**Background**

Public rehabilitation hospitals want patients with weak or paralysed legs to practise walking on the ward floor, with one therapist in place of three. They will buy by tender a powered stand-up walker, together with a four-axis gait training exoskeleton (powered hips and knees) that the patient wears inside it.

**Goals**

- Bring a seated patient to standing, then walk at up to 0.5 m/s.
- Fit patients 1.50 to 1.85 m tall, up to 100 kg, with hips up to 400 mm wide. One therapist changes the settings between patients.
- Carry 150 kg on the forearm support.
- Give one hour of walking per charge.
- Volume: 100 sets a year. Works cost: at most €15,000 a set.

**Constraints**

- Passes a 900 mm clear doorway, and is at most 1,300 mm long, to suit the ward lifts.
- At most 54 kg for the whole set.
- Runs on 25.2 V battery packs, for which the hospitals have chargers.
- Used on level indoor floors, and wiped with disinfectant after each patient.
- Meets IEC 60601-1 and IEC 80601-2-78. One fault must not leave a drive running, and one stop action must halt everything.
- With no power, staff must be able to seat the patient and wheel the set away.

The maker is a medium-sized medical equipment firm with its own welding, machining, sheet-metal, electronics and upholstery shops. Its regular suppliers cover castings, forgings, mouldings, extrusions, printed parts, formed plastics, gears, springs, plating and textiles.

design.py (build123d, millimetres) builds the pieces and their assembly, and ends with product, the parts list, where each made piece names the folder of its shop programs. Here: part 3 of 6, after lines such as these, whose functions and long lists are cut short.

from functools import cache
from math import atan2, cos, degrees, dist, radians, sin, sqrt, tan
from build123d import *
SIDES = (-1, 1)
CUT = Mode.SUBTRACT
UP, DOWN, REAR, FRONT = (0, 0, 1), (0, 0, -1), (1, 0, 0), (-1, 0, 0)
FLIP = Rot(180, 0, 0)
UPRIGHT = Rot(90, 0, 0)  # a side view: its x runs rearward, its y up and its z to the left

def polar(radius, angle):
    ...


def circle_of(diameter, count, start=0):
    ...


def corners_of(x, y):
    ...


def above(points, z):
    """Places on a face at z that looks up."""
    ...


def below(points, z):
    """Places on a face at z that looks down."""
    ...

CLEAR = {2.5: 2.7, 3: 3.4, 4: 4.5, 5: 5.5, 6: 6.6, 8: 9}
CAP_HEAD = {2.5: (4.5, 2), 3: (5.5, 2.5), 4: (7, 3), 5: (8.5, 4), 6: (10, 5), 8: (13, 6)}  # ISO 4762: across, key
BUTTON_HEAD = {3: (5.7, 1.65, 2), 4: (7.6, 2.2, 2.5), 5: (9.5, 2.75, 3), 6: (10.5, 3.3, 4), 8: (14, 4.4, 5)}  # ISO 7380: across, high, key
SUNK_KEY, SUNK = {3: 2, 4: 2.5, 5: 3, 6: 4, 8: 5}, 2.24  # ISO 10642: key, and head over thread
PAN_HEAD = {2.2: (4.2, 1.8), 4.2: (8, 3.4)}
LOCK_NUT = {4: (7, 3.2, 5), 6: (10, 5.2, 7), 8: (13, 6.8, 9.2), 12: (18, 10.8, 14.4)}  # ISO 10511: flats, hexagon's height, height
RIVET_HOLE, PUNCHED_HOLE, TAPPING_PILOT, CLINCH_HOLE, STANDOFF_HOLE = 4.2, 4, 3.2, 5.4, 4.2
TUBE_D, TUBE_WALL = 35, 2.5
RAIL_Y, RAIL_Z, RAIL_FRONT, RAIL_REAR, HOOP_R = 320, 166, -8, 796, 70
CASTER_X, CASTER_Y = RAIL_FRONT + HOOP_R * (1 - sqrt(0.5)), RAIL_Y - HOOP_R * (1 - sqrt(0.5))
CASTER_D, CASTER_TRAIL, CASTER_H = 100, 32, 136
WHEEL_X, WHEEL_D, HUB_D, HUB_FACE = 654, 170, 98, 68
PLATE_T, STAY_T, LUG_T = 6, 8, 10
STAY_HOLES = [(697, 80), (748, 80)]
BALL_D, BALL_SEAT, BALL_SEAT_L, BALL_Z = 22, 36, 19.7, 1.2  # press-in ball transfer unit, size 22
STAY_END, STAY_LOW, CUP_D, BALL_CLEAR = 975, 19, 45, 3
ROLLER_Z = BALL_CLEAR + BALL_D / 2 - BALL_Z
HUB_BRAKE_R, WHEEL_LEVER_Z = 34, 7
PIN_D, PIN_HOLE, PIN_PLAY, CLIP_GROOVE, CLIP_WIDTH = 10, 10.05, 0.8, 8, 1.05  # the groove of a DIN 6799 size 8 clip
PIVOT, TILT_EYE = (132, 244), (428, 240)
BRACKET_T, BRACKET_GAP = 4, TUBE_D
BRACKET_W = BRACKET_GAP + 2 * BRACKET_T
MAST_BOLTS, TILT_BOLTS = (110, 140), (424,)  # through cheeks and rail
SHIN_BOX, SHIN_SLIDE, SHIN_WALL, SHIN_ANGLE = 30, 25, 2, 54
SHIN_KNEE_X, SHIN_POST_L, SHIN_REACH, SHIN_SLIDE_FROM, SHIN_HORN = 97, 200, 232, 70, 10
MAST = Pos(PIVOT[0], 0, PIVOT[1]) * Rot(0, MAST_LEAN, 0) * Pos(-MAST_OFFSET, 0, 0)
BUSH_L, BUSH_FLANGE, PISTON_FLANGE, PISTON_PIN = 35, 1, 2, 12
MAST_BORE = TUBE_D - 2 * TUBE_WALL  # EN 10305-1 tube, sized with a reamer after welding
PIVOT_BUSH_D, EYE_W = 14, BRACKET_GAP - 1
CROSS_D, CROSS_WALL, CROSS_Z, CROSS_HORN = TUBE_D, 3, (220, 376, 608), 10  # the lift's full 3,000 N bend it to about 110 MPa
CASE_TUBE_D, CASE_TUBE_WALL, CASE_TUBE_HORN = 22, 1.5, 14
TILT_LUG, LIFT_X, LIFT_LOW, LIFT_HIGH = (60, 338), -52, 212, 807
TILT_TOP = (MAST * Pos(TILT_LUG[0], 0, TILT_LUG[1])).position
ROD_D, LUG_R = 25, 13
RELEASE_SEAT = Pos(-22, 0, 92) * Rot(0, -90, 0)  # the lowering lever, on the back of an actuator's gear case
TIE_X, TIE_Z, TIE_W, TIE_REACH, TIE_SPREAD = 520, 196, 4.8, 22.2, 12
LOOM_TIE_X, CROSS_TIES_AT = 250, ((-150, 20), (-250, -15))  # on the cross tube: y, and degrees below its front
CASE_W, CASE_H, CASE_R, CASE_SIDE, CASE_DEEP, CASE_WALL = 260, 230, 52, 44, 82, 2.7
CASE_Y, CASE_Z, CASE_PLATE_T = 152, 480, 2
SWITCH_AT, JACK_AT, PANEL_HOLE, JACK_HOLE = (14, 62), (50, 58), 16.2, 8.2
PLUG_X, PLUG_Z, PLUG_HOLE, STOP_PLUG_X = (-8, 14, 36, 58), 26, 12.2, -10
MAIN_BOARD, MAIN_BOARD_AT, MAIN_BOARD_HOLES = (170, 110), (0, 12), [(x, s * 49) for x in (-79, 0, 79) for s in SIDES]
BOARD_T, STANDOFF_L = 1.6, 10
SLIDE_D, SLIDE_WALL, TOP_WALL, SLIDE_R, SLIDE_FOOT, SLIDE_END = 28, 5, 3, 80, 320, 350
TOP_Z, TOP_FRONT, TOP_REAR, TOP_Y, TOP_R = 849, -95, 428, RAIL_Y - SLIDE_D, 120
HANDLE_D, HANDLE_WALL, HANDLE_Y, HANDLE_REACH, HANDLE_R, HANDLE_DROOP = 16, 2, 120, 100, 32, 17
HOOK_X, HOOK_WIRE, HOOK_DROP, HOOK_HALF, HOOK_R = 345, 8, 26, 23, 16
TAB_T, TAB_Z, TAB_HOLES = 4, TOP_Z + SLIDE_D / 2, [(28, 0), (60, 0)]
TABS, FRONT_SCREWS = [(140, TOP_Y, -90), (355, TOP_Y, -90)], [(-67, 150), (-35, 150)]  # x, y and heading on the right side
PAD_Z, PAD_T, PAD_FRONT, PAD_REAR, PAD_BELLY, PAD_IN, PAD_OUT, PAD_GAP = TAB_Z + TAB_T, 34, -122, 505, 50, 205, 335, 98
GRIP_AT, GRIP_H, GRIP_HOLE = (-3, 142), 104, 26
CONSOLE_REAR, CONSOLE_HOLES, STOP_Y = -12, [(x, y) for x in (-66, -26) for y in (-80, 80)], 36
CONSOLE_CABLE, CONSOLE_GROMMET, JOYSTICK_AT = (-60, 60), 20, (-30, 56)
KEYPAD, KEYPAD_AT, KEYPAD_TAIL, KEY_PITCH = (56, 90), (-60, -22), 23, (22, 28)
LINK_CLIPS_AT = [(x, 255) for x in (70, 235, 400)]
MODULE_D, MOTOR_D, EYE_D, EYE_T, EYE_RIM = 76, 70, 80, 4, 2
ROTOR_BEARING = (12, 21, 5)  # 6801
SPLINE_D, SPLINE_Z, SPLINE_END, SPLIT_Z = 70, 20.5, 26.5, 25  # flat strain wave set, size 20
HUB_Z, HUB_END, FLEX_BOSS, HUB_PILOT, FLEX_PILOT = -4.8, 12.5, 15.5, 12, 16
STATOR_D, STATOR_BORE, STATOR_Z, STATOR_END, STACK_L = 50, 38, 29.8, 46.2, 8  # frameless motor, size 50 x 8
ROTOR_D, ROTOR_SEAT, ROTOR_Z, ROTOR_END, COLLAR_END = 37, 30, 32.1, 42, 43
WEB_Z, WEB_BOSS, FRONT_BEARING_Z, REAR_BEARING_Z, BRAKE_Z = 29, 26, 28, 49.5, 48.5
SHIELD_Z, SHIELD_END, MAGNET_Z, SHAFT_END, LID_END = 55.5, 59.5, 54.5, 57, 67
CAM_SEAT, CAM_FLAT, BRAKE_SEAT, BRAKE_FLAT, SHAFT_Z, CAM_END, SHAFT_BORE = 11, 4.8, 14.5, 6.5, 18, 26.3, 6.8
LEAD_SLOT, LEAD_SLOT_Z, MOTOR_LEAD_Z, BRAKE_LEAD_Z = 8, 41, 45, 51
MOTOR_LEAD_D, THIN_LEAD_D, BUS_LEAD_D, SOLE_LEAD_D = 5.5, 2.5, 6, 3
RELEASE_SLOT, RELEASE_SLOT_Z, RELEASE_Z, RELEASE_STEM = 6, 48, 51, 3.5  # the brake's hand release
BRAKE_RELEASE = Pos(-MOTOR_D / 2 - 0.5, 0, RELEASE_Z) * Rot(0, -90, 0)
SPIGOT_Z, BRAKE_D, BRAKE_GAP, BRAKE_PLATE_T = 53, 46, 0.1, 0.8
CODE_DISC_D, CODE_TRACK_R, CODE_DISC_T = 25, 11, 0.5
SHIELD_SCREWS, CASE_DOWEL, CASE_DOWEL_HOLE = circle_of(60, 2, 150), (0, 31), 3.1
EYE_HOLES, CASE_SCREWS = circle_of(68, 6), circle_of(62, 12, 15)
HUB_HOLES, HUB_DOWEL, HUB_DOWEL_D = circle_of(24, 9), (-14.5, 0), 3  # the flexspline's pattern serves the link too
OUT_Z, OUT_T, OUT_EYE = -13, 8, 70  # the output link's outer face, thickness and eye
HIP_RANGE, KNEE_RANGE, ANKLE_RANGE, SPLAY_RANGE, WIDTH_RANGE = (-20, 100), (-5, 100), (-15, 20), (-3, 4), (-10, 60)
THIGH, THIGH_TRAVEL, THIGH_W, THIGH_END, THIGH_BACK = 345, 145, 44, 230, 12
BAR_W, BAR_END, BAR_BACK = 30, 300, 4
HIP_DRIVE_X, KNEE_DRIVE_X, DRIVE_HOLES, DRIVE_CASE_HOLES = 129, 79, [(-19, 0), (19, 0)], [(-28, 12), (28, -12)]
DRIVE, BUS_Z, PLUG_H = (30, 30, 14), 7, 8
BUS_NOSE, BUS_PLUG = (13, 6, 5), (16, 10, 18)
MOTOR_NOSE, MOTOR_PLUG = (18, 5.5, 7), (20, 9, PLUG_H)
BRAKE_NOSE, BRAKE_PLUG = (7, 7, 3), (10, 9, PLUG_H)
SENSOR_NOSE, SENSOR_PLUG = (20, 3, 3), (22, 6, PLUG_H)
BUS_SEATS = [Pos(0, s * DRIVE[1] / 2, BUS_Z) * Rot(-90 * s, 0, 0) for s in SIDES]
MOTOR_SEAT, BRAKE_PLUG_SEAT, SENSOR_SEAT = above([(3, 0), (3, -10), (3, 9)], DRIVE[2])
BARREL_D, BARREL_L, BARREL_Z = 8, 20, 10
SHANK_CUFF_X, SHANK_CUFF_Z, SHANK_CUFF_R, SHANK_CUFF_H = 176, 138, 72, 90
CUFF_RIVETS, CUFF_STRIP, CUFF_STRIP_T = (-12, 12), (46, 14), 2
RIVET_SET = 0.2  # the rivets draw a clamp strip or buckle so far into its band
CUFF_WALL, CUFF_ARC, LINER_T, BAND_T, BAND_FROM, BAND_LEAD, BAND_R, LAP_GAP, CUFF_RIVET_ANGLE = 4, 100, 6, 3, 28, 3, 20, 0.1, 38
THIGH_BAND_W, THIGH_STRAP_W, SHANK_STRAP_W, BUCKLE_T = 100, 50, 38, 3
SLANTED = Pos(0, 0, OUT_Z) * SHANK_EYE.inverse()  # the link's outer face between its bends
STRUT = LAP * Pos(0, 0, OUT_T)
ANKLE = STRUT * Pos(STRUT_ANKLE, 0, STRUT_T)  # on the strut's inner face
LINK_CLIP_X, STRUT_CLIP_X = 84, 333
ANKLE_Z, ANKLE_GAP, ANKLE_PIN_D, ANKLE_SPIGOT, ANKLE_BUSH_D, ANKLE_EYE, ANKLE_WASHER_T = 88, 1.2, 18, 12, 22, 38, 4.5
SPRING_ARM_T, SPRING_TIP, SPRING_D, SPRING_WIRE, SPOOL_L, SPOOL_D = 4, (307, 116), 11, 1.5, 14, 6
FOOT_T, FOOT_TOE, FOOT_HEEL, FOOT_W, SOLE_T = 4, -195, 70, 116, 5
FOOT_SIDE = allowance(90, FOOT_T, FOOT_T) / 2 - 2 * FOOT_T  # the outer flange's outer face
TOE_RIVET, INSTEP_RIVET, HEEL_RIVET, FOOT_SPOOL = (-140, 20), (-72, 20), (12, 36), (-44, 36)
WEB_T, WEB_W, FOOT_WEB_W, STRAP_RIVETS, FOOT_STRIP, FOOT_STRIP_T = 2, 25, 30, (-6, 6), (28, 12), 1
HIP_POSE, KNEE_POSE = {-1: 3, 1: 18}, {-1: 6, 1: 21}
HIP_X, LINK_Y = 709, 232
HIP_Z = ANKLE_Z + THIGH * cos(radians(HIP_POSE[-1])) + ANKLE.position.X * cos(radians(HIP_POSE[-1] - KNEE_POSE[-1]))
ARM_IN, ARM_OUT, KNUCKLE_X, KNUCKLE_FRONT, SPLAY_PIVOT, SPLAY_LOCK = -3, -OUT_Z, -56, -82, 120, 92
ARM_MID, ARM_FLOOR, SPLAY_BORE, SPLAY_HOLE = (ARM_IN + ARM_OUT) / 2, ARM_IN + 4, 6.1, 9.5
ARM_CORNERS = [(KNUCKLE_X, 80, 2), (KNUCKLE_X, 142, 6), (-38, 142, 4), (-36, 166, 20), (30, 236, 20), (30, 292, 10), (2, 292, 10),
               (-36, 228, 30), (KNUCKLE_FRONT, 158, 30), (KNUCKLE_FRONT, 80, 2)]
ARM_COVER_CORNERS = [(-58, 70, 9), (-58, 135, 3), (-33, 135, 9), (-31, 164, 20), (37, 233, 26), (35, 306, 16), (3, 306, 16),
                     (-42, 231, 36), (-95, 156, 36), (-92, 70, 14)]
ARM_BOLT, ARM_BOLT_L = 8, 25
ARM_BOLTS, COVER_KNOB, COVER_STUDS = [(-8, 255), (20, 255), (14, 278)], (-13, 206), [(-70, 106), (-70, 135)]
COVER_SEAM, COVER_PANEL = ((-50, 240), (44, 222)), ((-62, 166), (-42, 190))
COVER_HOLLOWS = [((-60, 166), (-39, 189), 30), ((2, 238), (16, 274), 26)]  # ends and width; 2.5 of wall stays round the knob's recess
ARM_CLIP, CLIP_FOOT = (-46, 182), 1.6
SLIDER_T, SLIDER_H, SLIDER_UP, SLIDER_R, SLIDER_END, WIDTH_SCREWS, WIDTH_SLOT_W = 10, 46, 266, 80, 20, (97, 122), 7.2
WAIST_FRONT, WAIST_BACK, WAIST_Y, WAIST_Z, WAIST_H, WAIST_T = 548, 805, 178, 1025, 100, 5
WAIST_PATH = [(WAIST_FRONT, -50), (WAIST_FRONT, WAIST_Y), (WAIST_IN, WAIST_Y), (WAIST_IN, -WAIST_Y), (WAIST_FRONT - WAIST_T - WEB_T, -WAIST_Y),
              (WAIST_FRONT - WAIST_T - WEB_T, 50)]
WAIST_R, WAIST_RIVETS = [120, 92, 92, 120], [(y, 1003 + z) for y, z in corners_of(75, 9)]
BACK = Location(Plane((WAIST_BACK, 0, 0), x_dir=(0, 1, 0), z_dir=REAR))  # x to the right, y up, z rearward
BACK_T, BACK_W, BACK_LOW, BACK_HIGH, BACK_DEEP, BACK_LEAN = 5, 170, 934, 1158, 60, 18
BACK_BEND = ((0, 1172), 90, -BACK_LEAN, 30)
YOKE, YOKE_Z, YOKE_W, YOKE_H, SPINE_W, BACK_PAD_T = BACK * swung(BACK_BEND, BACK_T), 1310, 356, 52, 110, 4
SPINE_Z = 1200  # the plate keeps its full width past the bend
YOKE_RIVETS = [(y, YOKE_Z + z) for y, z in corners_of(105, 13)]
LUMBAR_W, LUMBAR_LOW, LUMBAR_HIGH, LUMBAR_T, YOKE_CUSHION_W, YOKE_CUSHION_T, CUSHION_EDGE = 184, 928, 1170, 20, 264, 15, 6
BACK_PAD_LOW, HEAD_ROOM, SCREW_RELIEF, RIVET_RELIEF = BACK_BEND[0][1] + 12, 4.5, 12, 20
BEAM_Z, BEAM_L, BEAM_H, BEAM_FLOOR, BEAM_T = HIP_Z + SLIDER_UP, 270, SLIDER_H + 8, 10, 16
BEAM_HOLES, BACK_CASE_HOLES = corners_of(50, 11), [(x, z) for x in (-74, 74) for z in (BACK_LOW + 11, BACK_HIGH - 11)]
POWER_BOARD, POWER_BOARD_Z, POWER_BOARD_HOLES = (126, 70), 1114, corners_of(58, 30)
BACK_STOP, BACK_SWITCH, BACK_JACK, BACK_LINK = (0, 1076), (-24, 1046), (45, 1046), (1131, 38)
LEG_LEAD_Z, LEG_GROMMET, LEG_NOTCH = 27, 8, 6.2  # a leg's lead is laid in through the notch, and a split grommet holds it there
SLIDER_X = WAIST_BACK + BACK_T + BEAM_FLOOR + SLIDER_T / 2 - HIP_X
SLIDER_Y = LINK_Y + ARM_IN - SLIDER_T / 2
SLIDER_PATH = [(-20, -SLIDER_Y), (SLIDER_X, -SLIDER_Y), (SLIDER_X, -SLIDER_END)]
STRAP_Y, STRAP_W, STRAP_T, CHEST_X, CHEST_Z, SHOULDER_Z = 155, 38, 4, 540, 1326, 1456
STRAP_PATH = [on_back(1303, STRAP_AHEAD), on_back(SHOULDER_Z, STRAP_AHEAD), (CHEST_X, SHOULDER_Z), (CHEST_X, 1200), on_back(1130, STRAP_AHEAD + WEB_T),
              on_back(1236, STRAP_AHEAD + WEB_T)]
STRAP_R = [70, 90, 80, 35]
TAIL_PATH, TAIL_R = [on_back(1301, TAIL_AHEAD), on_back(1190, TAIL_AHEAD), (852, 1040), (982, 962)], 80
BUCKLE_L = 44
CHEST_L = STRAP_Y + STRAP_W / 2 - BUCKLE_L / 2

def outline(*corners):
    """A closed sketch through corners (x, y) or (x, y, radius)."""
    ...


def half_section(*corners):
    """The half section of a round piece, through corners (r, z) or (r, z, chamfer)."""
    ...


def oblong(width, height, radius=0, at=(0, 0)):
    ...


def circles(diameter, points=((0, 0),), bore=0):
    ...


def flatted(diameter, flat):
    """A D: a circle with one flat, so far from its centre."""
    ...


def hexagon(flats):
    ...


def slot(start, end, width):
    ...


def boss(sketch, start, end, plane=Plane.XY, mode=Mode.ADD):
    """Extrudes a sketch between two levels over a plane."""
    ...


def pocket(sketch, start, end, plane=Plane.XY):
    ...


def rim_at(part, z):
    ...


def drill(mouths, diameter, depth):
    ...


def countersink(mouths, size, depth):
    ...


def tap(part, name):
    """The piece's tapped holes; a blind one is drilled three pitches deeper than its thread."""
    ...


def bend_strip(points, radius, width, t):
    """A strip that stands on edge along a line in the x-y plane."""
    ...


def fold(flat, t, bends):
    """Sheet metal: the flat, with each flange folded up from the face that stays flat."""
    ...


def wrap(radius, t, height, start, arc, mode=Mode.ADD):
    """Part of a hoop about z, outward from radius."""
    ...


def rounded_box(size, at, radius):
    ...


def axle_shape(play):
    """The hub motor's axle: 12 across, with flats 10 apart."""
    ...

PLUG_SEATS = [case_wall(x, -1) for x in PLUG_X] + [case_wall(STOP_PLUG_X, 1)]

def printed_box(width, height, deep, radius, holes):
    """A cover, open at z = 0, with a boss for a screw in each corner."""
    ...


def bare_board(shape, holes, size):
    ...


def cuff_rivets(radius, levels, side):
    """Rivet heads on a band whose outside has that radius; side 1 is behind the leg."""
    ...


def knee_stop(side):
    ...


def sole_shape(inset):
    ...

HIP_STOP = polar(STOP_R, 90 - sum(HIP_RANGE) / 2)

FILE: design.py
def make_left_pelvis_arm():
    low, high = ((SPLAY_PIVOT - SPLAY_LOCK) * sin(radians(angle)) for angle in SPLAY_RANGE)
    with BuildPart() as arm:
        boss(outline(*ARM_CORNERS), ARM_IN, ARM_OUT)
        pocket(slot((-58, 168), (-32, 198), 20), ARM_FLOOR, ARM_OUT)  # saves weight
        pocket(circles(SPLAY_BORE, [(SPLAY_PIVOT, ARM_MID)]), KNUCKLE_FRONT, KNUCKLE_X, Plane.YZ)
        pocket(circles(SPLAY_HOLE, [(SPLAY_LOCK, ARM_MID + (low + high) / 2)]), KNUCKLE_FRONT, KNUCKLE_X, Plane.YZ)  # ends the splay's range
        tap(arm, "Left pelvis arm")
    return arm.part


def make_right_pelvis_arm():
    with BuildPart() as arm:
        mirror(make_left_pelvis_arm(), Plane.XY)
    return arm.part


def make_left_hip_cover():
    face = ARM_OUT + 7
    with BuildPart() as cover:
        boss(outline(*ARM_COVER_CORNERS), ARM_IN + 0.5, face)
        fillet(rim_at(cover, face), 7)
        with BuildSketch(Plane.XY.offset(ARM_IN)):
            add(outline(*ARM_CORNERS))
            offset(amount=1)
        extrude(amount=ARM_OUT - ARM_IN, mode=CUT)
        pocket(oblong(40, 64, at=(KNUCKLE_X - 4, 111)), ARM_IN, ARM_OUT)
        for hollow in COVER_HOLLOWS:
            pocket(slot(*hollow), ARM_OUT, face - 2.5)
        pocket(slot((SPLAY_PIVOT, ARM_IN - 8), (SPLAY_PIVOT, ARM_MID), 11.5), -100, KNUCKLE_FRONT, Plane.YZ)
        pocket(slot((SPLAY_LOCK, ARM_IN - 8), (SPLAY_LOCK, ARM_MID + 2), 15.5), -100, KNUCKLE_FRONT, Plane.YZ)
        drill(above([COVER_KNOB, *COVER_STUDS], face), CLEAR[5], 7)
        drill(above([COVER_KNOB], face), 27, 2)
        drill(above(COVER_STUDS, face), 19, 2)
        pocket(slot(*COVER_SEAM, 1.2), face - 0.8, face)
        pocket(slot(*COVER_PANEL, 18), face - 0.6, face)
    return cover.part


def make_right_hip_cover():
    with BuildPart() as cover:
        mirror(make_left_hip_cover(), Plane.XY)
    return cover.part


WIDTH_SLOT = (WIDTH_SCREWS[0] - WIDTH_RANGE[1] + 0.4, WIDTH_SCREWS[1] - WIDTH_RANGE[0] - 0.4)


def width_slot():
    return slot((-WIDTH_SLOT[0], 0), (-WIDTH_SLOT[1], 0), WIDTH_SLOT_W)


def make_left_width_slide():
    with BuildPart() as slide:
        bend_strip(SLIDER_PATH, SLIDER_R, SLIDER_H, SLIDER_T)
        pocket(circles(CLEAR[ARM_BOLT], [(x, y - SLIDER_UP) for x, y in ARM_BOLTS]), SLIDER_Y - SLIDER_T, SLIDER_Y + SLIDER_T, Plane.XZ)
        pocket(width_slot(), SLIDER_X - SLIDER_T, SLIDER_X + SLIDER_T, Plane.YZ)
    return slide.part


def make_right_width_slide():
    with BuildPart() as slide:
        mirror(make_left_width_slide(), Plane.XZ)
    return slide.part


def make_back_beam():
    with BuildPart() as beam:
        boss(oblong(BEAM_L, BEAM_H, 3), 0, BEAM_T)
        pocket(oblong(BEAM_L, SLIDER_H + 0.4), BEAM_FLOOR, BEAM_T)
        tap(beam, "Back beam")
    return beam.part


def yoke_shape(foot, radius):
    low, high = YOKE_Z - YOKE_H / 2, YOKE_Z + YOKE_H / 2
    half = [(BACK_W / 2, foot, radius), (BACK_W / 2, SPINE_Z, 40), (SPINE_W / 2, low, 20), (YOKE_W / 2, low, 12), (YOKE_W / 2, high, 12)]
    return outline(*half, *[(-x, y, r) for x, y, r in reversed(half)])


def back_plate_flat():
    with BuildSketch() as flat:
        add(yoke_shape(BACK_LOW, 14))
        add(circles(CLEAR[4], BACK_CASE_HOLES), mode=CUT)
        add(circles(RIVET_HOLE, WAIST_RIVETS + YOKE_RIVETS), mode=CUT)
        add(circles(STANDOFF_HOLE, [(x, POWER_BOARD_Z + y) for x, y in POWER_BOARD_HOLES]), mode=CUT)
    return flat.sketch


def make_back_plate():
    with BuildPart() as plate:
        fold(back_plate_flat(), BACK_T, [BACK_BEND])
        countersink(below([(x, BEAM_Z + y) for x, y in BEAM_HOLES], 0), 4, BACK_T)
        tap(plate, "Back plate")
    return plate.part


def make_back_case():
    middle = (BACK_LOW + BACK_HIGH) / 2
    with BuildPart() as case:
        add(Pos(0, middle) * printed_box(BACK_W, BACK_HIGH - BACK_LOW, BACK_DEEP, 14, [(x, z - middle) for x, z in BACK_CASE_HOLES]))
        pocket(oblong(BEAM_L, BEAM_H + 1, at=(0, BEAM_Z)), 0, BEAM_FLOOR + SLIDER_T + 0.8)
        lead = (POWER_BOARD_Z, LEG_LEAD_Z)
        pocket(slot((POWER_BOARD_Z, -5), lead, LEG_NOTCH) + circles(LEG_GROMMET, [lead]), -BACK_W, BACK_W, Plane.YZ)
        drill(above([BACK_STOP, BACK_SWITCH], BACK_DEEP), PANEL_HOLE, 3)
        drill(above([BACK_JACK], BACK_DEEP), JACK_HOLE, 3)
        pocket(circles(PLUG_HOLE, [BACK_LINK]), BACK_W / 2 - 3, BACK_W / 2, Plane.YZ)
    return case.part


def make_power_board():
    with BuildPart() as board:
        bare_board(oblong(*POWER_BOARD), POWER_BOARD_HOLES, 3)
    return board.part


def make_waist_band():
    """Has a loop face; its ends lap in front."""
    with BuildPart() as band:
        bend_strip(WAIST_PATH, WAIST_R, WAIST_H, WAIST_T)
        pocket(circles(RIVET_HOLE, [(y, z - WAIST_Z) for y, z in WAIST_RIVETS]), WAIST_BACK - WAIST_T, WAIST_BACK, Plane.YZ)
    return band.part


def make_waist_tape():  # hook tape, sewn inside the band's outer end
    with BuildPart() as tape:
        boss(oblong(WAIST_H - 10, 96, 4), 0, WEB_T)
    return tape.part


def make_back_pad():
    with BuildPart() as pad:
        boss(yoke_shape(BACK_PAD_LOW, 6), 0, BACK_PAD_T)
        drill(above(YOKE_RIVETS, BACK_PAD_T), RIVET_HOLE, BACK_PAD_T)
    return pad.part


def band_channel():
    return oblong(LUMBAR_W + 40, WAIST_H + 1, at=(0, WAIST_Z))


def make_lumbar_cushion():  # closed-cell foam, stuck to the waist band alone: its ends fold forward off the case's screws
    with BuildPart() as cushion:
        boss(oblong(LUMBAR_W, LUMBAR_HIGH - LUMBAR_LOW, 14, (0, (LUMBAR_LOW + LUMBAR_HIGH) / 2)), 0, LUMBAR_T)
        fillet(rim_at(cushion, LUMBAR_T), CUSHION_EDGE)
        pocket(band_channel(), 0, WAIST_T)
        pocket(circles(SCREW_RELIEF, BACK_CASE_HOLES), 0, HEAD_ROOM)
        pocket(circles(RIVET_RELIEF, WAIST_RIVETS), 0, WAIST_T + HEAD_ROOM)
    return cushion.part


def make_yoke_cushion():  # closed-cell foam, between the shoulder straps
    low, high = YOKE_Z - YOKE_H / 2 - 4, YOKE_Z + YOKE_H / 2 + 4
    half = [(LUMBAR_W / 2, BACK_PAD_LOW, 14), (LUMBAR_W / 2, low, 16), (YOKE_CUSHION_W / 2, low, 14), (YOKE_CUSHION_W / 2, high, 14)]
    with BuildPart() as cushion:
        boss(outline(*half, *[(-x, y, r) for x, y, r in reversed(half)]), 0, YOKE_CUSHION_T)
        fillet(rim_at(cushion, YOKE_CUSHION_T), CUSHION_EDGE)
        pocket(circles(RIVET_RELIEF, YOKE_RIVETS), 0, HEAD_ROOM)
    return cushion.part


def make_shoulder_strap():
    with BuildPart() as strap:
        bend_strip(STRAP_PATH, STRAP_R, STRAP_W, STRAP_T)
    return strap.part


def make_strap_tail():
    with BuildPart() as tail:
        bend_strip(TAIL_PATH, TAIL_R, WEB_W, WEB_T)
    return tail.part


def make_chest_strap():
    with BuildPart() as strap:
        boss(oblong(CHEST_L, WEB_W, 1), 0, WEB_T)
    return strap.part


# ---------------------------------------------------------------- standard parts
def shank_corners(size, length):
    return (size / 2, -length, 0.12 * size), (0, -length)


@cache
def make_cap_screw(size, length):
    across, key = CAP_HEAD[size]
    with BuildPart() as screw:
        revolve(half_section((0, size), (across / 2, size, 0.1 * size), (across / 2, 0), (size / 2, 0), *shank_corners(size, length)))
        pocket(hexagon(key), 0.45 * size, size)
    return screw.part


@cache
def make_button_screw(size, length):
    across, high, key = BUTTON_HEAD[size]
    with BuildPart() as screw:
        revolve(half_section((0, high), (0.27 * across, high), (0.45 * across, 0.4 * high), (across / 2, 0.15 * high), (across / 2, 0), (size / 2, 0),
                             *shank_corners(size, length)))
        pocket(hexagon(key), 0.4 * high, high)
    return screw.part


@cache
def make_sunk_screw(size, length):
    with BuildPart() as screw:
        revolve(half_section((0, 0), (SUNK * size / 2, 0), (size / 2, (1 - SUNK) * size / 2), *shank_corners(size, length)))
        pocket(hexagon(SUNK_KEY[size]), -0.44 * size, 0)
    return screw.part


@cache
def make_tapping_screw(size, length):
    across, high = PAN_HEAD[size]
    with BuildPart() as screw:
        revolve(half_section((0, high), (across / 2, high, 0.4 * high), (across / 2, 0), (size / 2, 0), (size / 2, 0.8 * size - length),
                             (0.1 * size, -length), (0, -length)))
        pocket(oblong(across / 2, size / 5) + oblong(size / 5, across / 2), high / 2, high)
    return screw.part


@cache
def make_lock_nut(size):
    flats, body, high = LOCK_NUT[size]
    with BuildPart() as nut:
        boss(hexagon(flats), 0, body)
        boss(circles(0.9 * flats), body, high)
        pocket(circles(size), 0, high)
    return nut.part


def make_thin_nut(size, flats, high):
    with BuildPart() as nut:
        boss(hexagon(flats), 0, high)
        pocket(circles(size), 0, high)
    return nut.part


def make_clinch_nut():
    with BuildPart() as nut:
        revolve(half_section((2, -0.9), (CLINCH_HOLE / 2, -0.9), (CLINCH_HOLE / 2, 0), (3.95, 0), (3.95, 2), (2, 2)))
    return nut.part


def make_sunk_washer():
    with BuildPart() as washer:
        revolve(half_section((0, 0), (12.5, 0), (12.5, ANKLE_WASHER_T, 3), (0, ANKLE_WASHER_T)))
        countersink(above([(0, 0)], ANKLE_WASHER_T), 6, ANKLE_WASHER_T)
    return washer.part


def make_ring(bore, outside, start, end):
    """Washers, sleeves, inserts, stand-offs, bearing rings and magnets."""
    with BuildPart() as ring:
        boss(circles(outside, bore=bore), start, end)
    return ring.part


def make_bearing_ring(face, play):
    """A ring of the rotor's ball bearing, from its bore or outside to the raceway, where a rib stands for the balls."""
    land, race, width = 7.2 + play, 7.7 + play, ROTOR_BEARING[2]
    with BuildPart() as ring:
        revolve(half_section((face / 2, 0), (land, 0), (land, 1.5 - play), (race, 1.5 - play), (race, 3.5 + play), (land, 3.5 + play),
                             (land, width), (face / 2, width)))
    return ring.part


def make_dowel(size, length):
    with BuildPart() as dowel:
        boss(circles(size), 0, length)
        chamfer(dowel.edges().filter_by(GeomType.CIRCLE), size / 10)
    return dowel.part


@cache
def make_rivet(grip):
    with BuildPart() as rivet:
        revolve(half_section((0, 2.4), (3.5, 2.4, 1.8), (3.5, 0), (2, 0), (2, -grip), (3.5, -grip), (3.5, -grip - 2.4, 1.8), (0, -grip - 2.4)))
    return rivet.part


def make_e_clip():
    with BuildPart() as clip:
        boss(circles(16, bore=8), 0, 1)
        pocket(oblong(10, 6.8, at=(5, 0)), 0, 1)
    return clip.part


def make_o_ring():
    with BuildPart() as ring:
        Torus((SPLINE_D + 1.5) / 2, 0.75)
    return ring.part


# ---------------------------------------------------------------- bought units
def make_tube_plug(outside, wall):
    bore = outside / 2 - wall + 0.04
    with BuildPart() as plug:
        revolve(half_section((0, 3), (outside / 2, 3, 1.5), (outside / 2, 0), (bore, 0), (bore, -12, 0.6), (bore - 2, -12), (bore - 2, 0), (0, 0)))
    return plug.part


def make_caster_stem():
    with BuildPart() as stem:
        revolve(half_section((0, 20), (6, 20, 1), (6, 0), (14, 0), (14, -3), (8, -3), (8, -14), (12, -14), (12, -18), (0, -18)))
    return stem.part


def make_caster_fork():
    axle = CASTER_D / 2 - CASTER_H
    with BuildPart() as fork:
        revolve(half_section((0, -3.05), (29, -3.05, 5), (29, -40, 4), (0, -40)))
        legs = outline((-22, -8), (-22, -44, 14), (14, -62, 30), (18, axle - 14, 12), (48, axle - 14, 12), (68, -44, 30), (58, -10, 14))
        boss(legs, -22, 22, Plane.XZ)
        boss(outline((50, -14), (112, -24, 3), (112, -32, 3), (50, -42)), -16, 16, Plane.XZ)  # toe brake
        boss(circles(15, [(CASTER_TRAIL, axle)]), -24, 24, Plane.XZ)  # the axle's heads
        pocket(circles(CASTER_D + 6, [(CASTER_TRAIL, axle)], bore=10), -14.05, 14.05, Plane.XZ)
        revolve(half_section((0, 0), (8.03, 0), (8.03, -13.95), (12.2, -13.95), (12.2, -18.2), (0, -18.2)), mode=CUT)
    return fork.part


def make_caster_wheel():
    with BuildPart() as wheel:
        revolve(half_section((5.03, -14), (14, -14), (18, -9), (34, -9), (37, -13), (41, -13), (41, 13), (37, 13), (34, 9), (18, 9), (14, 14), (5.03, 14)))
        boss(circles(54, bore=48), -11.5, 11.5)  # the thread guards' rims
    return wheel.part


def make_tyre(bore, outside, start, end, shoulder):
    with BuildPart() as tyre:
        revolve(Plane.XZ * outline((bore / 2, start), (outside / 2, start, shoulder), (outside / 2, end, shoulder), (bore / 2, end)))
    return tyre.part


def make_hub_motor_axle():
    with BuildPart() as axle:
        revolve(half_section((0, 0), (12, 0), (12, 4), (HUB_BRAKE_R, 4, 1), (HUB_BRAKE_R, 17.9), (7.5, 17.9), (7.5, 26), (42, 26), (42, 52), (0, 52)))
        boss(axle_shape(0), -PLATE_T, 0)
        boss(circles(12) & axle_shape(0), -24, -PLATE_T)
        add(make_wheel_release(), mode=CUT)
    return axle.part


def make_wheel_release():  # latches the wheel's brake open; it stands out ahead of the tyre
    with BuildPart() as lever:
        boss(slot((10 - HUB_BRAKE_R, 0), (-WHEEL_D / 2 - 16, 0), 10), WHEEL_LEVER_Z, WHEEL_LEVER_Z + 3)
        boss(circles(16, [(-WHEEL_D / 2 - 16, 0)]), WHEEL_LEVER_Z, WHEEL_LEVER_Z + 10)
    return lever.part

def make_hub_motor_shell():
    with BuildPart() as shell:
        revolve(half_section((7.53, 18), (HUB_D / 2, 18), (HUB_D / 2, HUB_FACE + 3, 1.5), (41.5, HUB_FACE + 3), (41.5, HUB_FACE), (0, HUB_FACE),
                             (0, 53), (43, 53), (43, 25.95), (7.53, 25.95)))
        tap(shell, "Hub motor shell")
    return shell.part


def make_ball_unit():
    r = BALL_SEAT / 2
    with BuildPart() as unit:
        revolve(half_section((0, BALL_SEAT_L), (r, BALL_SEAT_L, 0.5), (r, 0), (CUP_D / 2, 0), (CUP_D / 2, -2.8), (10, -5.5), (0, -5.5)))
        with Locations((0, 0, BALL_Z)):
            Sphere(BALL_D / 2 + 0.02, mode=CUT)
    return unit.part


def make_ball():
    with BuildPart() as ball, Locations((0, 0, BALL_Z)):
        Sphere(BALL_D / 2)
    return ball.part


def make_cable_tie(spread):
    """Drawn tight round a frame tube and the looms on it, which lie so many degrees to each side of x."""
    with BuildPart() as tie:
        for t, mode in ((1.2, Mode.ADD), (0, CUT)):
            boss(circles(TUBE_D + 2 * t) + oblong(18 + 2 * t, 9.4 + 2 * polar(TIE_REACH, spread)[1] + 2 * t, 4.5 + t, (TIE_REACH - 4.3, 0)),
                 -TIE_W / 2, TIE_W / 2, mode=mode)
        boss(oblong(5, 6, 1, (-TUBE_D / 2 - 3, 0)), -TIE_W / 2 - 1, TIE_W / 2 + 1)
    return tie.part


def make_cable_clip(lead):
    high = lead + 3
    with BuildPart() as clip:
        boss(oblong(16, 16, 2), 0, 1.5)
        boss(oblong(high, high, high / 3, (0, high / 2)), -4, 4, Plane.YZ)
        pocket(circles(lead + 0.1, [(0, CLIP_FOOT + lead / 2)]) + oblong(0.75 * lead, lead, at=(0, high - 1)), -4, 4, Plane.YZ)
    return clip.part


def make_bush_ring():
    bore, seat = SLIDE_D / 2 + 0.1, MAST_BORE / 2 + 0.02
    with BuildPart() as ring:
        revolve(half_section((bore, -BUSH_L), (seat, -BUSH_L, 0.5), (seat, 0), (TUBE_D / 2, 0), (TUBE_D / 2, BUSH_FLANGE), (bore, BUSH_FLANGE, 0.4)))
    return ring.part


def make_lock_screw():
    """Pins the shin slide at one of its holes; it is turned by hand into a nut that is welded under the post."""
    with BuildPart() as screw:
        revolve(half_section((0, 30), (4, 30), (4, 4), (7, 4), (7, 0), (4, 0), *shank_corners(8, 40)))
        boss(circles(9, [(0, 30)]), -18, 18, Plane.XZ)
    return screw.part


def clevis(z, turn, slotted):
    """The 10 mm eye at an end of a linear actuator."""
    across = Plane(Pos(0, 0, z) * Rot(0, 0, turn) * UPRIGHT)
    pocket(circles(PIN_D + 0.05), -ROD_D, ROD_D, across)
    if slotted:
        pocket(oblong(2 * ROD_D, 42), -LUG_T / 2 - 0.25, LUG_T / 2 + 0.25, across)


def make_actuator(tube_end, turn, corner):
    """Gear case, cross motor and outer tube; z runs from the rear eye to the rod's."""
    with BuildPart() as unit:
        add(rounded_box((84, 60, 104), (20, 0, 84), 6))
        add(rounded_box((118, 54, 72), (99, 0, 83), corner))
        pocket(oblong(90, 66, at=(20, 0)) - oblong(82.4, 58.4, 5.2, (20, 0)), 124, 125)  # seam of the gear case's lid
        boss(oblong(57, 74, corner - 2, (0, 83)), 112, 120, Plane.YZ)  # the motor can's flange
        for z in (62, 84, 106):
            boss(slot((-6, z), (44, z), 4), -31, 31, Plane.XZ)  # ribs
        for x in (128, 136, 144):
            boss(oblong(48, 66, corner - 4, (0, 83)), x, x + 3, Plane.YZ)  # ribs on the motor's end
        drill([RELEASE_SEAT], 8, 6)
        boss(circles(26, [(92, 0)]), 110, 140)
        pocket(circles(16, [(92, 0)]), 134, 140)
        boss(circles(36), 130, tube_end)
        chamfer(rim_at(unit, tube_end), 2)
        pocket(circles(ROD_D + 0.1), 40, tube_end)
        if turn:
            boss(circles(ROD_D), -12, 34)
        else:
            boss(slot((0, 0), (0, 30), ROD_D), -EYE_W / 2, EYE_W / 2, Plane.XZ)
        clevis(0, turn, slotted=bool(turn))
    return unit.part


def make_lowering_lever():  # while it is held over, the rod sinks under its load against a brake
    with BuildPart() as lever:
        boss(circles(8), -6, 0)
        boss(circles(14), 0, 8)
        boss(slot((0, 0), (38, 0), 9), 4, 8)
    return lever.part


def make_actuator_rod(length, turn):
    with BuildPart() as rod:
        boss(circles(ROD_D), 152, length + 12)
        chamfer(rim_at(rod, length + 12), 3)
        clevis(length, turn, slotted=True)
    return rod.part


def make_snap_hook():
    with BuildPart() as hook:
        with BuildLine(Plane.YZ) as centre:
            FilletPolyline((0, 0), (8, 0), (13, -54), (-13, -54), (-8, 0), (-0.2, 0), radius=[7, 10, 10, 7])
        sweep(Plane.XZ * circles(6), centre.wire())
        boss(circles(6), -1, 1, Plane.XZ)
    return hook.part


def make_grip():
    with BuildPart() as grip:
        revolve(Plane.XZ * outline((10.7, 0), (19, 0), (19, 4, 1.5), (14, 8, 3), (17, 50, 150), (15, GRIP_H - 4, 9), (0, GRIP_H - 4), (0, 60), (10.7, 60)))
    return grip.part


def make_handset():
    """Hangs by its hook; x points to its back."""
    grip = HANDLE_D / 2
    with BuildPart() as handset:
        boss(outline((-24, 56, 20), (-18, -108, 16), (18, -108, 16), (24, 56, 20)), -grip - 18, -grip, Plane.YZ)
        fillet(handset.edges().filter_by_position(Axis.X, -grip - 19, -grip - 17), 4)
        boss(circles(12, [(y, z - 6) for y, z in corners_of(9, 13)]), -grip - 19, -grip - 17, Plane.YZ)
        pocket(oblong(22, 56, 8, (0, -66)), -grip - 18, -grip - 17.4, Plane.YZ)
        boss(outline((-grip - 1, grip + 4), (grip + 3, grip + 4, 8), (grip + 3, -14), (grip - 0.5, -14), (grip - 0.5, 0), (-grip - 1, 0)), -10, 10, Plane.XZ)
        pocket(circles(HANDLE_D + 0.02), -11, 11, Plane.XZ)
    return handset.part


def make_stop_button():
    with BuildPart() as button:
        revolve(Plane.XZ * outline((0, 22), (14, 21, 4), (14, 13), (7, 11), (7, 5), (11, 5), (11, 0), (8, 0), (8, -22), (0, -22)))
    return button.part


def make_keypad():  # stand, sit, longer and shorter step, more and less help
    with BuildPart() as keypad:
        boss(oblong(*KEYPAD, 4), 0, 0.8)
        boss(circles(14, [(i * KEY_PITCH[0] / 2, j * KEY_PITCH[1]) for i in SIDES for j in (-1, 0, 1)]), 0.8, 1.2)
    return keypad.part


def make_joystick():  # forward walks and sets the pace, sideways steers, let go halts
    with BuildPart() as stick:
        revolve(half_section((0, 11), (7, 12, 1), (7, 8), (4, 7), (9, 3), (11, 3, 1), (11, 0), (8, 0), (8, -12), (0, -12)))
    return stick.part


def make_main_switch():
    with BuildPart() as switch:
        boss(slot((0, -10), (0, 10), 21), 0, 3)
        boss(outline((-13, 3), (13, 3), (13, 9, 2), (0, 5.5), (-13, 5)), -6, 6, Plane.YZ)
        boss(circles(16), -18, 0)
    return switch.part


def make_charge_jack():
    with BuildPart() as jack:
        revolve(half_section((2.8, 2), (5, 2), (5, 0), (4, 0), (4, -8), (3.25, -8), (3.25, -13), (0, -13), (0, -7), (2.8, -7)))
    return jack.part


def make_panel_socket():
    with BuildPart() as socket:
        revolve(half_section((0, 3), (8.5, 3, 0.5), (8.5, 0), (6, 0), (6, -13), (0, -13)))
        pocket(flatted(9, 3.5), -7, 3)  # keyed
    return socket.part


def make_plug():
    with BuildPart() as plug:
        revolve(half_section((0, 3), (7.5, 3), (7.5, 26, 1), (5.5, 28), (4.5, 42), (0, 42)))
        boss(flatted(9, 3.5), -6, 3)
    return plug.part


def make_grommet(hole, t):
    r = hole / 2
    with BuildPart() as grommet:
        revolve(half_section((r - 1, -1.5), (r + 1, -1.5), (r + 1, 0), (r, 0), (r, t), (r + 1, t), (r + 1, t + 1.5), (r - 1, t + 1.5)))
    return grommet.part


def make_flanged_unit(size, holes, screw):
    """A battery pack or a motor drive: a closed case on 3 mm ears."""
    middle = tuple(sum(v) / len(holes) for v in zip(*holes))
    with BuildPart() as unit:
        boss(oblong(*size[:2], 3, middle), 0, size[2])
        chamfer(rim_at(unit, size[2]), 1)
        for x, y in holes:
            boss(slot((middle[0], y), (x, y), 2.4 * screw), 0, 3)
        drill(above(holes, 3), CLEAR[screw], 3)
    return unit.part


def make_circular_spline():
    with BuildPart() as spline:
        boss(circles(SPLINE_D - 0.02, bore=50.8), SPLINE_Z, SPLINE_END)
        drill(above(CASE_SCREWS, SPLINE_END), CLEAR[3], SPLINE_END - SPLINE_Z)
        drill(above([CASE_DOWEL], SPLINE_END), CASE_DOWEL_HOLE, SPLINE_END - SPLINE_Z)
    return spline.part


def make_flexspline():
    with BuildPart() as cup:
        revolve(half_section((FLEX_PILOT / 2, HUB_END), (25.2, HUB_END, 0.5), (25.2, CAM_END), (24.5, CAM_END), (24.5, HUB_END + 0.8), (16, HUB_END + 0.8),
                             (16, FLEX_BOSS), (FLEX_PILOT / 2, FLEX_BOSS)))
        drill(above(HUB_HOLES, FLEX_BOSS), CLEAR[4], FLEX_BOSS - HUB_END)
    return cup.part


def make_wave_generator():
    with BuildPart() as cam:
        revolve(half_section((0, SHAFT_Z), (7.8, SHAFT_Z), (7.8, 21), (24.4, 21), (24.4, CAM_END), (0, CAM_END)))
        pocket(flatted(CAM_SEAT, CAM_FLAT + 0.02), SHAFT_Z, CAM_END)
    return cam.part


def make_stator():
    r, stack = STATOR_D / 2 - 0.02, FRONT_BEARING_Z + ROTOR_BEARING[2]
    with BuildPart() as stator:
        boss(circles(2 * r, bore=STATOR_BORE), stack, stack + STACK_L)
        for k in range(12):  # coils
            boss(Rot(0, 0, 30 * k) * oblong(4, 8, 1.5, (21.5, 0)), STATOR_Z, STATOR_END)
    return stator.part


def make_brake_magnet():  # its maker sets the gap to the counter plate; coil, springs and armature are one ring
    plate = BRAKE_Z - BRAKE_PLATE_T - 2 * BRAKE_GAP
    with BuildPart() as magnet:
        boss(circles(BRAKE_D, bore=25.1), plate - BRAKE_PLATE_T, MAGNET_Z)
        pocket(circles(BRAKE_D - 3), plate, BRAKE_Z)
        lug = [(-BRAKE_D / 2 + 1, RELEASE_SLOT_Z + 0.1), (-BRAKE_D / 2 + 1, SPIGOT_Z - 0.2), (-STATOR_D / 2 - 0.2, SPIGOT_Z - 0.2),
               (-STATOR_D / 2 - 0.2, SHIELD_Z - 0.1), (-MOTOR_D / 2 - 0.5, SHIELD_Z - 0.1), (-MOTOR_D / 2 - 0.5, RELEASE_SLOT_Z + 0.1)]
        boss(outline(*lug), 0.15 - RELEASE_SLOT / 2, RELEASE_SLOT / 2 - 0.15, Plane.XZ)  # bears the release's cam, and closes the housing's slot
        drill([BRAKE_RELEASE], RELEASE_STEM, 9)
        tap(magnet, "Brake magnet")
    return magnet.part


def make_brake_release():  # a quarter turn cams the armature off the disc, and leaves it so
    with BuildPart() as knob:
        boss(circles(RELEASE_STEM), -9, 0)
        boss(circles(12), 0, 3)
        boss(slot((0, -8), (0, 8), 4), 2, 12)
    return knob.part


def make_brake_disc():
    """Captive in the brake; its hub slides on the rotor shaft's flat, so that no size of the housing enters the gap."""
    face, hub = BRAKE_Z - BRAKE_GAP, COLLAR_END + 0.4
    with BuildPart() as disc:
        revolve(half_section((0, hub), (10, hub), (10, face - BRAKE_PLATE_T), (21, face - BRAKE_PLATE_T), (21, face), (0, face)))
        pocket(flatted(BRAKE_SEAT, BRAKE_FLAT + 0.02), COLLAR_END, BRAKE_Z)
    return disc.part


def make_code_disc():  # read by light, so that the output's magnet is the only one under the sensor board
    bore, top = ROTOR_BEARING[0] / 2 + 0.02, SHAFT_END + CODE_DISC_T
    with BuildPart() as disc:
        revolve(half_section((bore, MAGNET_Z + 0.5), (8, MAGNET_Z + 0.5), (8, SHAFT_END), (CODE_DISC_D / 2, SHAFT_END), (CODE_DISC_D / 2, top),
                             (4.5, top), (4.5, SHAFT_END), (bore, SHAFT_END)))
    return disc.part


def make_lead_sleeve():
    inside, outside = STATOR_D / 2 - 0.6, MOTOR_D / 2
    with BuildPart() as sleeve:
        boss(oblong(outside - inside, LEAD_SLOT, at=((inside + outside) / 2, 0)), LEAD_SLOT_Z, SHIELD_Z)
        boss(oblong(1.2, LEAD_SLOT + 3, at=(outside + 0.6, 0)), LEAD_SLOT_Z, SHIELD_Z)
        boss(oblong(0.8, LEAD_SLOT + 2, at=(inside - 0.4, 0)), LEAD_SLOT_Z, SPIGOT_Z - 0.2)
        pocket(circles(STATOR_D), SPIGOT_Z, SHIELD_Z)
        pocket(circles(MOTOR_LEAD_D + 0.2, [(0, MOTOR_LEAD_Z)]) + circles(THIN_LEAD_D + 0.2, [(0, BRAKE_LEAD_Z)]), 0, MODULE_D, Plane.YZ)
    return sleeve.part


def keyed(width, height):
    """A plug's nose, with one corner off."""
    return outline((-width / 2, -height / 2), (width / 2, -height / 2), (width / 2, height / 2 - 1.5), (width / 2 - 1.5, height / 2), (-width / 2, height / 2))


def make_servo_drive():  # power and CAN go in at one side and on at the other; motor, brake and sensors plug in on top
    with BuildPart() as drive:
        add(make_flanged_unit(DRIVE, DRIVE_HOLES, 3))
        for seat, (*nose, reach) in zip([*BUS_SEATS, MOTOR_SEAT, BRAKE_PLUG_SEAT, SENSOR_SEAT], [BUS_NOSE, BUS_NOSE, MOTOR_NOSE, BRAKE_NOSE, SENSOR_NOSE]):
            pocket(keyed(*nose), -reach, 0, Plane(seat))
    return drive.part


def drive_plug(nose, body):
    boss(oblong(*body[:2], 1), 0, body[2])
    boss(keyed(*nose[:2]), -nose[2], 0)


def make_bus_plug():  # two 15 A poles and five signal pins
    with BuildPart() as plug:
        drive_plug(BUS_NOSE, BUS_PLUG)
    return plug.part


def make_drive_plug():  # the motor's: three 2 mm round poles of 15 A, 30 A peak, and five Hall pins
    with BuildPart() as plug:
        drive_plug(MOTOR_NOSE, MOTOR_PLUG)
    return plug.part


def make_brake_plug():
    with BuildPart() as plug:
        drive_plug(BRAKE_NOSE, BRAKE_PLUG)
    return plug.part


def make_sensor_plug():
    with BuildPart() as plug:
        drive_plug(SENSOR_NOSE, SENSOR_PLUG)
    return plug.part


def make_knob(across, high):
    with BuildPart() as knob:
        revolve(half_section((0, high), (across / 2, high, 1.5), (across / 2, 0), (2.5, 0), *shank_corners(5, 12)))
        pocket(circles(3, circle_of(across + 1.5, 10)), 0, high)
    return knob.part


def make_barrel_nut():
    with BuildPart() as nut:
        boss(circles(BARREL_D), -BARREL_L / 2, BARREL_L / 2, Plane.XZ)
        pocket(circles(5), -BARREL_D, BARREL_D)
        pocket(oblong(1.2, BARREL_D), BARREL_L / 2 - 1.5, BARREL_L / 2, Plane.XZ)
    return nut.part


def make_cuff_buckle():
    with BuildPart() as buckle:
        wrap(SHANK_CUFF_R, BAND_T + BUCKLE_T - RIVET_SET, 62, -58, 32)
        wrap(SHANK_CUFF_R - 1, WEB_T + 1, SHANK_STRAP_W + 1, -90, 90, CUT)
        for start, arc in ((-54, 11), (-33, 4)):
            wrap(SHANK_CUFF_R, 10, SHANK_STRAP_W - 2, start, arc, CUT)
        drill(cuff_rivets(SHANK_CUFF_R + 7, CUFF_RIVETS, -1), RIVET_HOLE, 10)
    return buckle.part


def make_chest_buckle():
    with BuildPart() as buckle:
        boss(oblong(BUCKLE_L + 20, WEB_W + 6, 4), WEB_T, WEB_T + 3)
        boss(oblong(BUCKLE_L - 2, WEB_W + 6, 4), -2, WEB_T + 5)
        pocket(circles(14, [(0, s * (WEB_W / 2 + 6)) for s in SIDES]), -2, WEB_T + 5)
    return buckle.part


def make_ladder_lock():
    with BuildPart() as lock:
        boss(oblong(STRAP_W + 9, 34, 4), -2.5, WEB_T + STRAP_T + 2.5)
        pocket(oblong(WEB_W + 1, 40), 0, WEB_T)
        pocket(oblong(STRAP_W + 1, 40), WEB_T, WEB_T + STRAP_T)
        for y in (-8, 8):
            pocket(oblong(WEB_W + 1, 8, 1, (0, y)), -3, WEB_T + STRAP_T + 3)
    return lock.part


def make_insole():
    with BuildPart() as insole:
        boss(sole_shape(2), 0, 3)
        boss(circles(26, [(x, FOOT_W / 2 + y) for x in (-140, 28) for y in (-20, 20)]), 3, 3.5)
    return insole.part


def make_ankle_spring():
    """Lifts the forefoot: it pulls between the spring arm and the foot plate."""
    bore, hook = SPRING_D - 2 * SPRING_WIRE, 0.8 * SPRING_D
    with BuildPart() as spring:
        boss(circles(SPRING_D, bore=bore), hook, SPRING_L - hook)
        boss(circles(SPRING_D, [(0, SPRING_D / 2), (0, SPRING_L - SPRING_D / 2)], bore), -SPRING_WIRE / 2, SPRING_WIRE / 2, Plane.XZ)
    return spring.part


# ---------------------------------------------------------------- places
def spot(frame, x=0, y=0, z=0):
    return [round(v, 3) for v in (frame * Pos(x, y, z)).position]


def way(frame, x=0, y=0, z=1):
    return [round(v, 6) for v in ((frame * Pos(x, y, z)).position - frame.position).normalized()]


def each(frames, *places):
    """Every place on every frame."""
    return [frame * place for frame in frames for place in places]


def outboard(side, x, y, z):
    """A place whose z points away from the middle."""
    return Pos(x, side * y, z) * Rot(-90 * side, 0, 0)


def limb(side, x, z, lean):
    """A link's frame: x runs down the link, which leans forward so far, and z inboard."""
    return Location(Plane((x, side * LINK_Y, z), x_dir=(-sin(radians(lean)), 0, -cos(radians(lean))), z_dir=(0, -side, 0)))


def lug_place(root, eye, y=0):
    return MAST * Pos(root[0], y + LUG_T / 2, root[1]) * UPRIGHT * Rot(0, 0, degrees(atan2(eye[1] - root[1], eye[0] - root[0])))


def cheek_places(front):
    return each(RAILS, *[Pos(front, y, RAIL_Z) * UPRIGHT for y in (-BRACKET_GAP / 2, BRACKET_W / 2)])


def web_places(front):
    return each(RAILS, Location(Plane((front, 0, RAIL_Z), x_dir=(0, 1, 0), z_dir=REAR)))


def on_pelvis(points, z):
    """Places on both sides of the pelvis, looking outboard."""
    return [outboard(s, HIP_X + x, LINK_Y + z, HIP_Z + y) for s in SIDES for x, y in points]


def on_knuckle(y, off=0):
    return [Pos(HIP_X + KNUCKLE_FRONT - off, s * (LINK_Y + ARM_MID), HIP_Z + y) * Rot(0, -90, 0) for s in SIDES]


CASTERS = [Pos(CASTER_X, s * CASTER_Y, CASTER_H) for s in SIDES]
CASTER_AXLES = each(CASTERS, Pos(CASTER_TRAIL, 0, CASTER_D / 2 - CASTER_H) * UPRIGHT)
WHEELS = [outboard(s, WHEEL_X, RAIL_Y + PLATE_T / 2, WHEEL_D / 2) for s in SIDES]
HUBS = each(WHEELS, Rot(0, 0, -40))
STAY_Y = RAIL_Y - PLATE_T / 2 - STAY_T / 2
STAYS = [Pos(0, s * STAY_Y + STAY_T / 2, 0) * UPRIGHT for s in SIDES]
ROLLERS = [Pos(STAY_END + CUP_D / 2, s * STAY_Y, ROLLER_Z) for s in SIDES]
RAILS = [Pos(0, s * RAIL_Y, 0) for s in SIDES]
STAY_NUTS = [outboard(s, x, RAIL_Y + PLATE_T / 2, z) for s in SIDES for x, z in STAY_HOLES]
BRACKET_BOLTS = [outboard(s, x, RAIL_Y + BRACKET_W / 2, RAIL_Z) for s in SIDES for x in MAST_BOLTS + TILT_BOLTS]
RAIL_TIES = [Pos(TIE_X, s * RAIL_Y, RAIL_Z) * Rot(0, 90, 0) * Rot(0, 0, -40 * s) for s in SIDES]
LOOM_TIES = [Pos(LOOM_TIE_X, s * RAIL_Y, RAIL_Z) * Rot(0, 90, 0) * Rot(0, 0, 50 * s) for s in SIDES]
SHIN_POST = Pos(SHIN_KNEE_X, 0, RAIL_Z) * Rot(0, -SHIN_ANGLE, 0)
SHIN = Location(Plane((SHIN_POST * Pos(SHIN_REACH, 0, 0)).position, x_dir=(0, 1, 0), z_dir=REAR))
COLUMNS = each([MAST], *RAILS)
MAST_TIES = [column * Pos(0, 0, TIE_Z) * Rot(0, 0, 180 + s * TIE_SPREAD) for s, column in zip(SIDES, COLUMNS)]
CROSS_TIES = [MAST * Pos(0, y, CROSS_Z[0]) * UPRIGHT * Rot(0, 0, 180 + angle) for y, angle in CROSS_TIES_AT]
TILTS = each(RAILS, Pos(TILT_EYE[0], 0, TILT_EYE[1]) * Rot(0, degrees(atan2(TILT_TOP.X - TILT_EYE[0], TILT_TOP.Z - TILT_EYE[1])), 0) * Rot(0, 0, 180))
LIFT = MAST * Pos(LIFT_X, 0, LIFT_LOW) * Rot(0, 0, -90)
LONG_PINS = [outboard(s, x, RAIL_Y + BRACKET_W / 2, z) for x, z in (PIVOT, TILT_EYE) for s in SIDES]
SHORT_PINS = each([MAST], *[outboard(s, TILT_LUG[0], RAIL_Y + ROD_D / 2, TILT_LUG[1]) for s in SIDES],
                  *[outboard(1, LIFT_X, ROD_D / 2, z) for z in (LIFT_LOW, LIFT_HIGH)])
PLATES = [MAST * Location(Plane((-CASE_TUBE_D / 2, s * CASE_Y, CASE_Z), x_dir=(0, -1, 0), z_dir=FRONT)) for s in SIDES]
CASES = each(PLATES, Pos(0, 0, CASE_PLATE_T))
WALKER_BOARD = PLATES[1] * Pos(*MAIN_BOARD_AT, STANDOFF_L)
SOCKETS = each(CASES[1:], *PLUG_SEATS)
REST = MAST * Pos(0, 0, PAD_Z)
CONSOLE_PCB, KEYS, JOYSTICK = REST * Pos(*KEYPAD_AT, STANDOFF_L - TAB_T), REST * Pos(*KEYPAD_AT, PAD_T), REST * Pos(*JOYSTICK_AT, PAD_T)
LINK_CLIPS = each([REST], *below(LINK_CLIPS_AT, 0))
TAB_PLACES = [MAST * Pos(x, s * y, TAB_Z) * Rot(0, 0, s * heading) for s in SIDES for x, y, heading in TABS]
GRIPS = [REST * Pos(GRIP_AT[0], s * GRIP_AT[1]) for s in SIDES]
EYES = [MAST * Pos(HOOK_X, s * TOP_Y, TOP_Z - SLIDE_D / 2) for s in SIDES]
BACK_FACE = BACK * Pos(0, 0, BACK_T + BACK_DEEP)
STOPS = [REST * Pos(PAD_FRONT, STOP_Y, PAD_T / 2) * Rot(0, -90, 0), BACK_FACE * Pos(*BACK_STOP)]
SWITCHES = [CASES[0] * Pos(*SWITCH_AT, CASE_DEEP), BACK_FACE * Pos(*BACK_SWITCH)]
JACKS = [CASES[0] * Pos(*JACK_AT, CASE_DEEP), BACK_FACE * Pos(*BACK_JACK)]
LINK_SOCKET = BACK * Pos(BACK_W / 2, BACK_LINK[0], BACK_T + BACK_LINK[1]) * Rot(0, 90, 0)
BEHIND_PANEL = Pos(0, 0, -CASE_WALL) * FLIP

THIGHS = [limb(s, HIP_X, HIP_Z, HIP_POSE[s]) for s in SIDES]
KNEES = each(THIGHS, Pos(THIGH, 0, 0) * Rot(0, 0, 180))
SHANKS = [limb(s, knee.position.X, knee.position.Z, HIP_POSE[s] - KNEE_POSE[s]) for s, knee in zip(SIDES, KNEES)]
MODULES = THIGHS + KNEES
OUTPUTS = [limb(s, HIP_X, HIP_Z, 180) for s in SIDES] + SHANKS
HIPS = [Pos(HIP_X, s * LINK_Y, HIP_Z) * UPRIGHT for s in SIDES]
ARM_CLIPS = [Location(Plane((HIP_X + ARM_CLIP[0], s * (LINK_Y + ARM_IN), HIP_Z + ARM_CLIP[1]), x_dir=(-2, 0, -3), z_dir=(0, -s, 0))) for s in SIDES]
SERVOS = each(THIGHS, Pos(HIP_DRIVE_X, 0, THIGH_BACK)) + each(KNEES, Pos(KNEE_DRIVE_X, 0, BAR_BACK))
ANKLES = each(SHANKS, ANKLE)
STRUTS = each(SHANKS, STRUT)
LEAD_CLIPS = [shank * clip for s, shank in zip(SIDES, SHANKS)
              for clip in (SLANTED * Pos(LINK_CLIP_X, s * 12, OUT_T), STRUT * Pos(STRUT_CLIP_X, 0) * Rot(0, 0, -90 * s) * FLIP)]
FEET = [Pos(ankle.position + Vector(0, s * (FOOT_SIDE - ANKLE_GAP), SOLE_T - ANKLE_Z)) for s, ankle in zip(SIDES, ANKLES)]
SOLES = [foot * Pos(0, -s * FOOT_W / 2, 0) for s, foot in zip(SIDES, FEET)]  # on each foot's centre line
TOE_STRAPS = each(SOLES, Location(Plane((TOE_RIVET[0], 0, TOE_RIVET[1]), x_dir=(0, 1, 0), z_dir=REAR)))
FOOT_STRAPS = each(SOLES, *[Location(Plane((x, 0, z), x_dir=(0, 1, 0), z_dir=across)) for (x, z), across in ((INSTEP_RIVET, REAR), (HEEL_RIVET, DOWN))])
STOP_PINS = each(on_pelvis([HIP_STOP], ARM_OUT), FLIP) + [shank * Pos(*knee_stop(s), OUT_Z) for s, shank in zip(SIDES, SHANKS)]
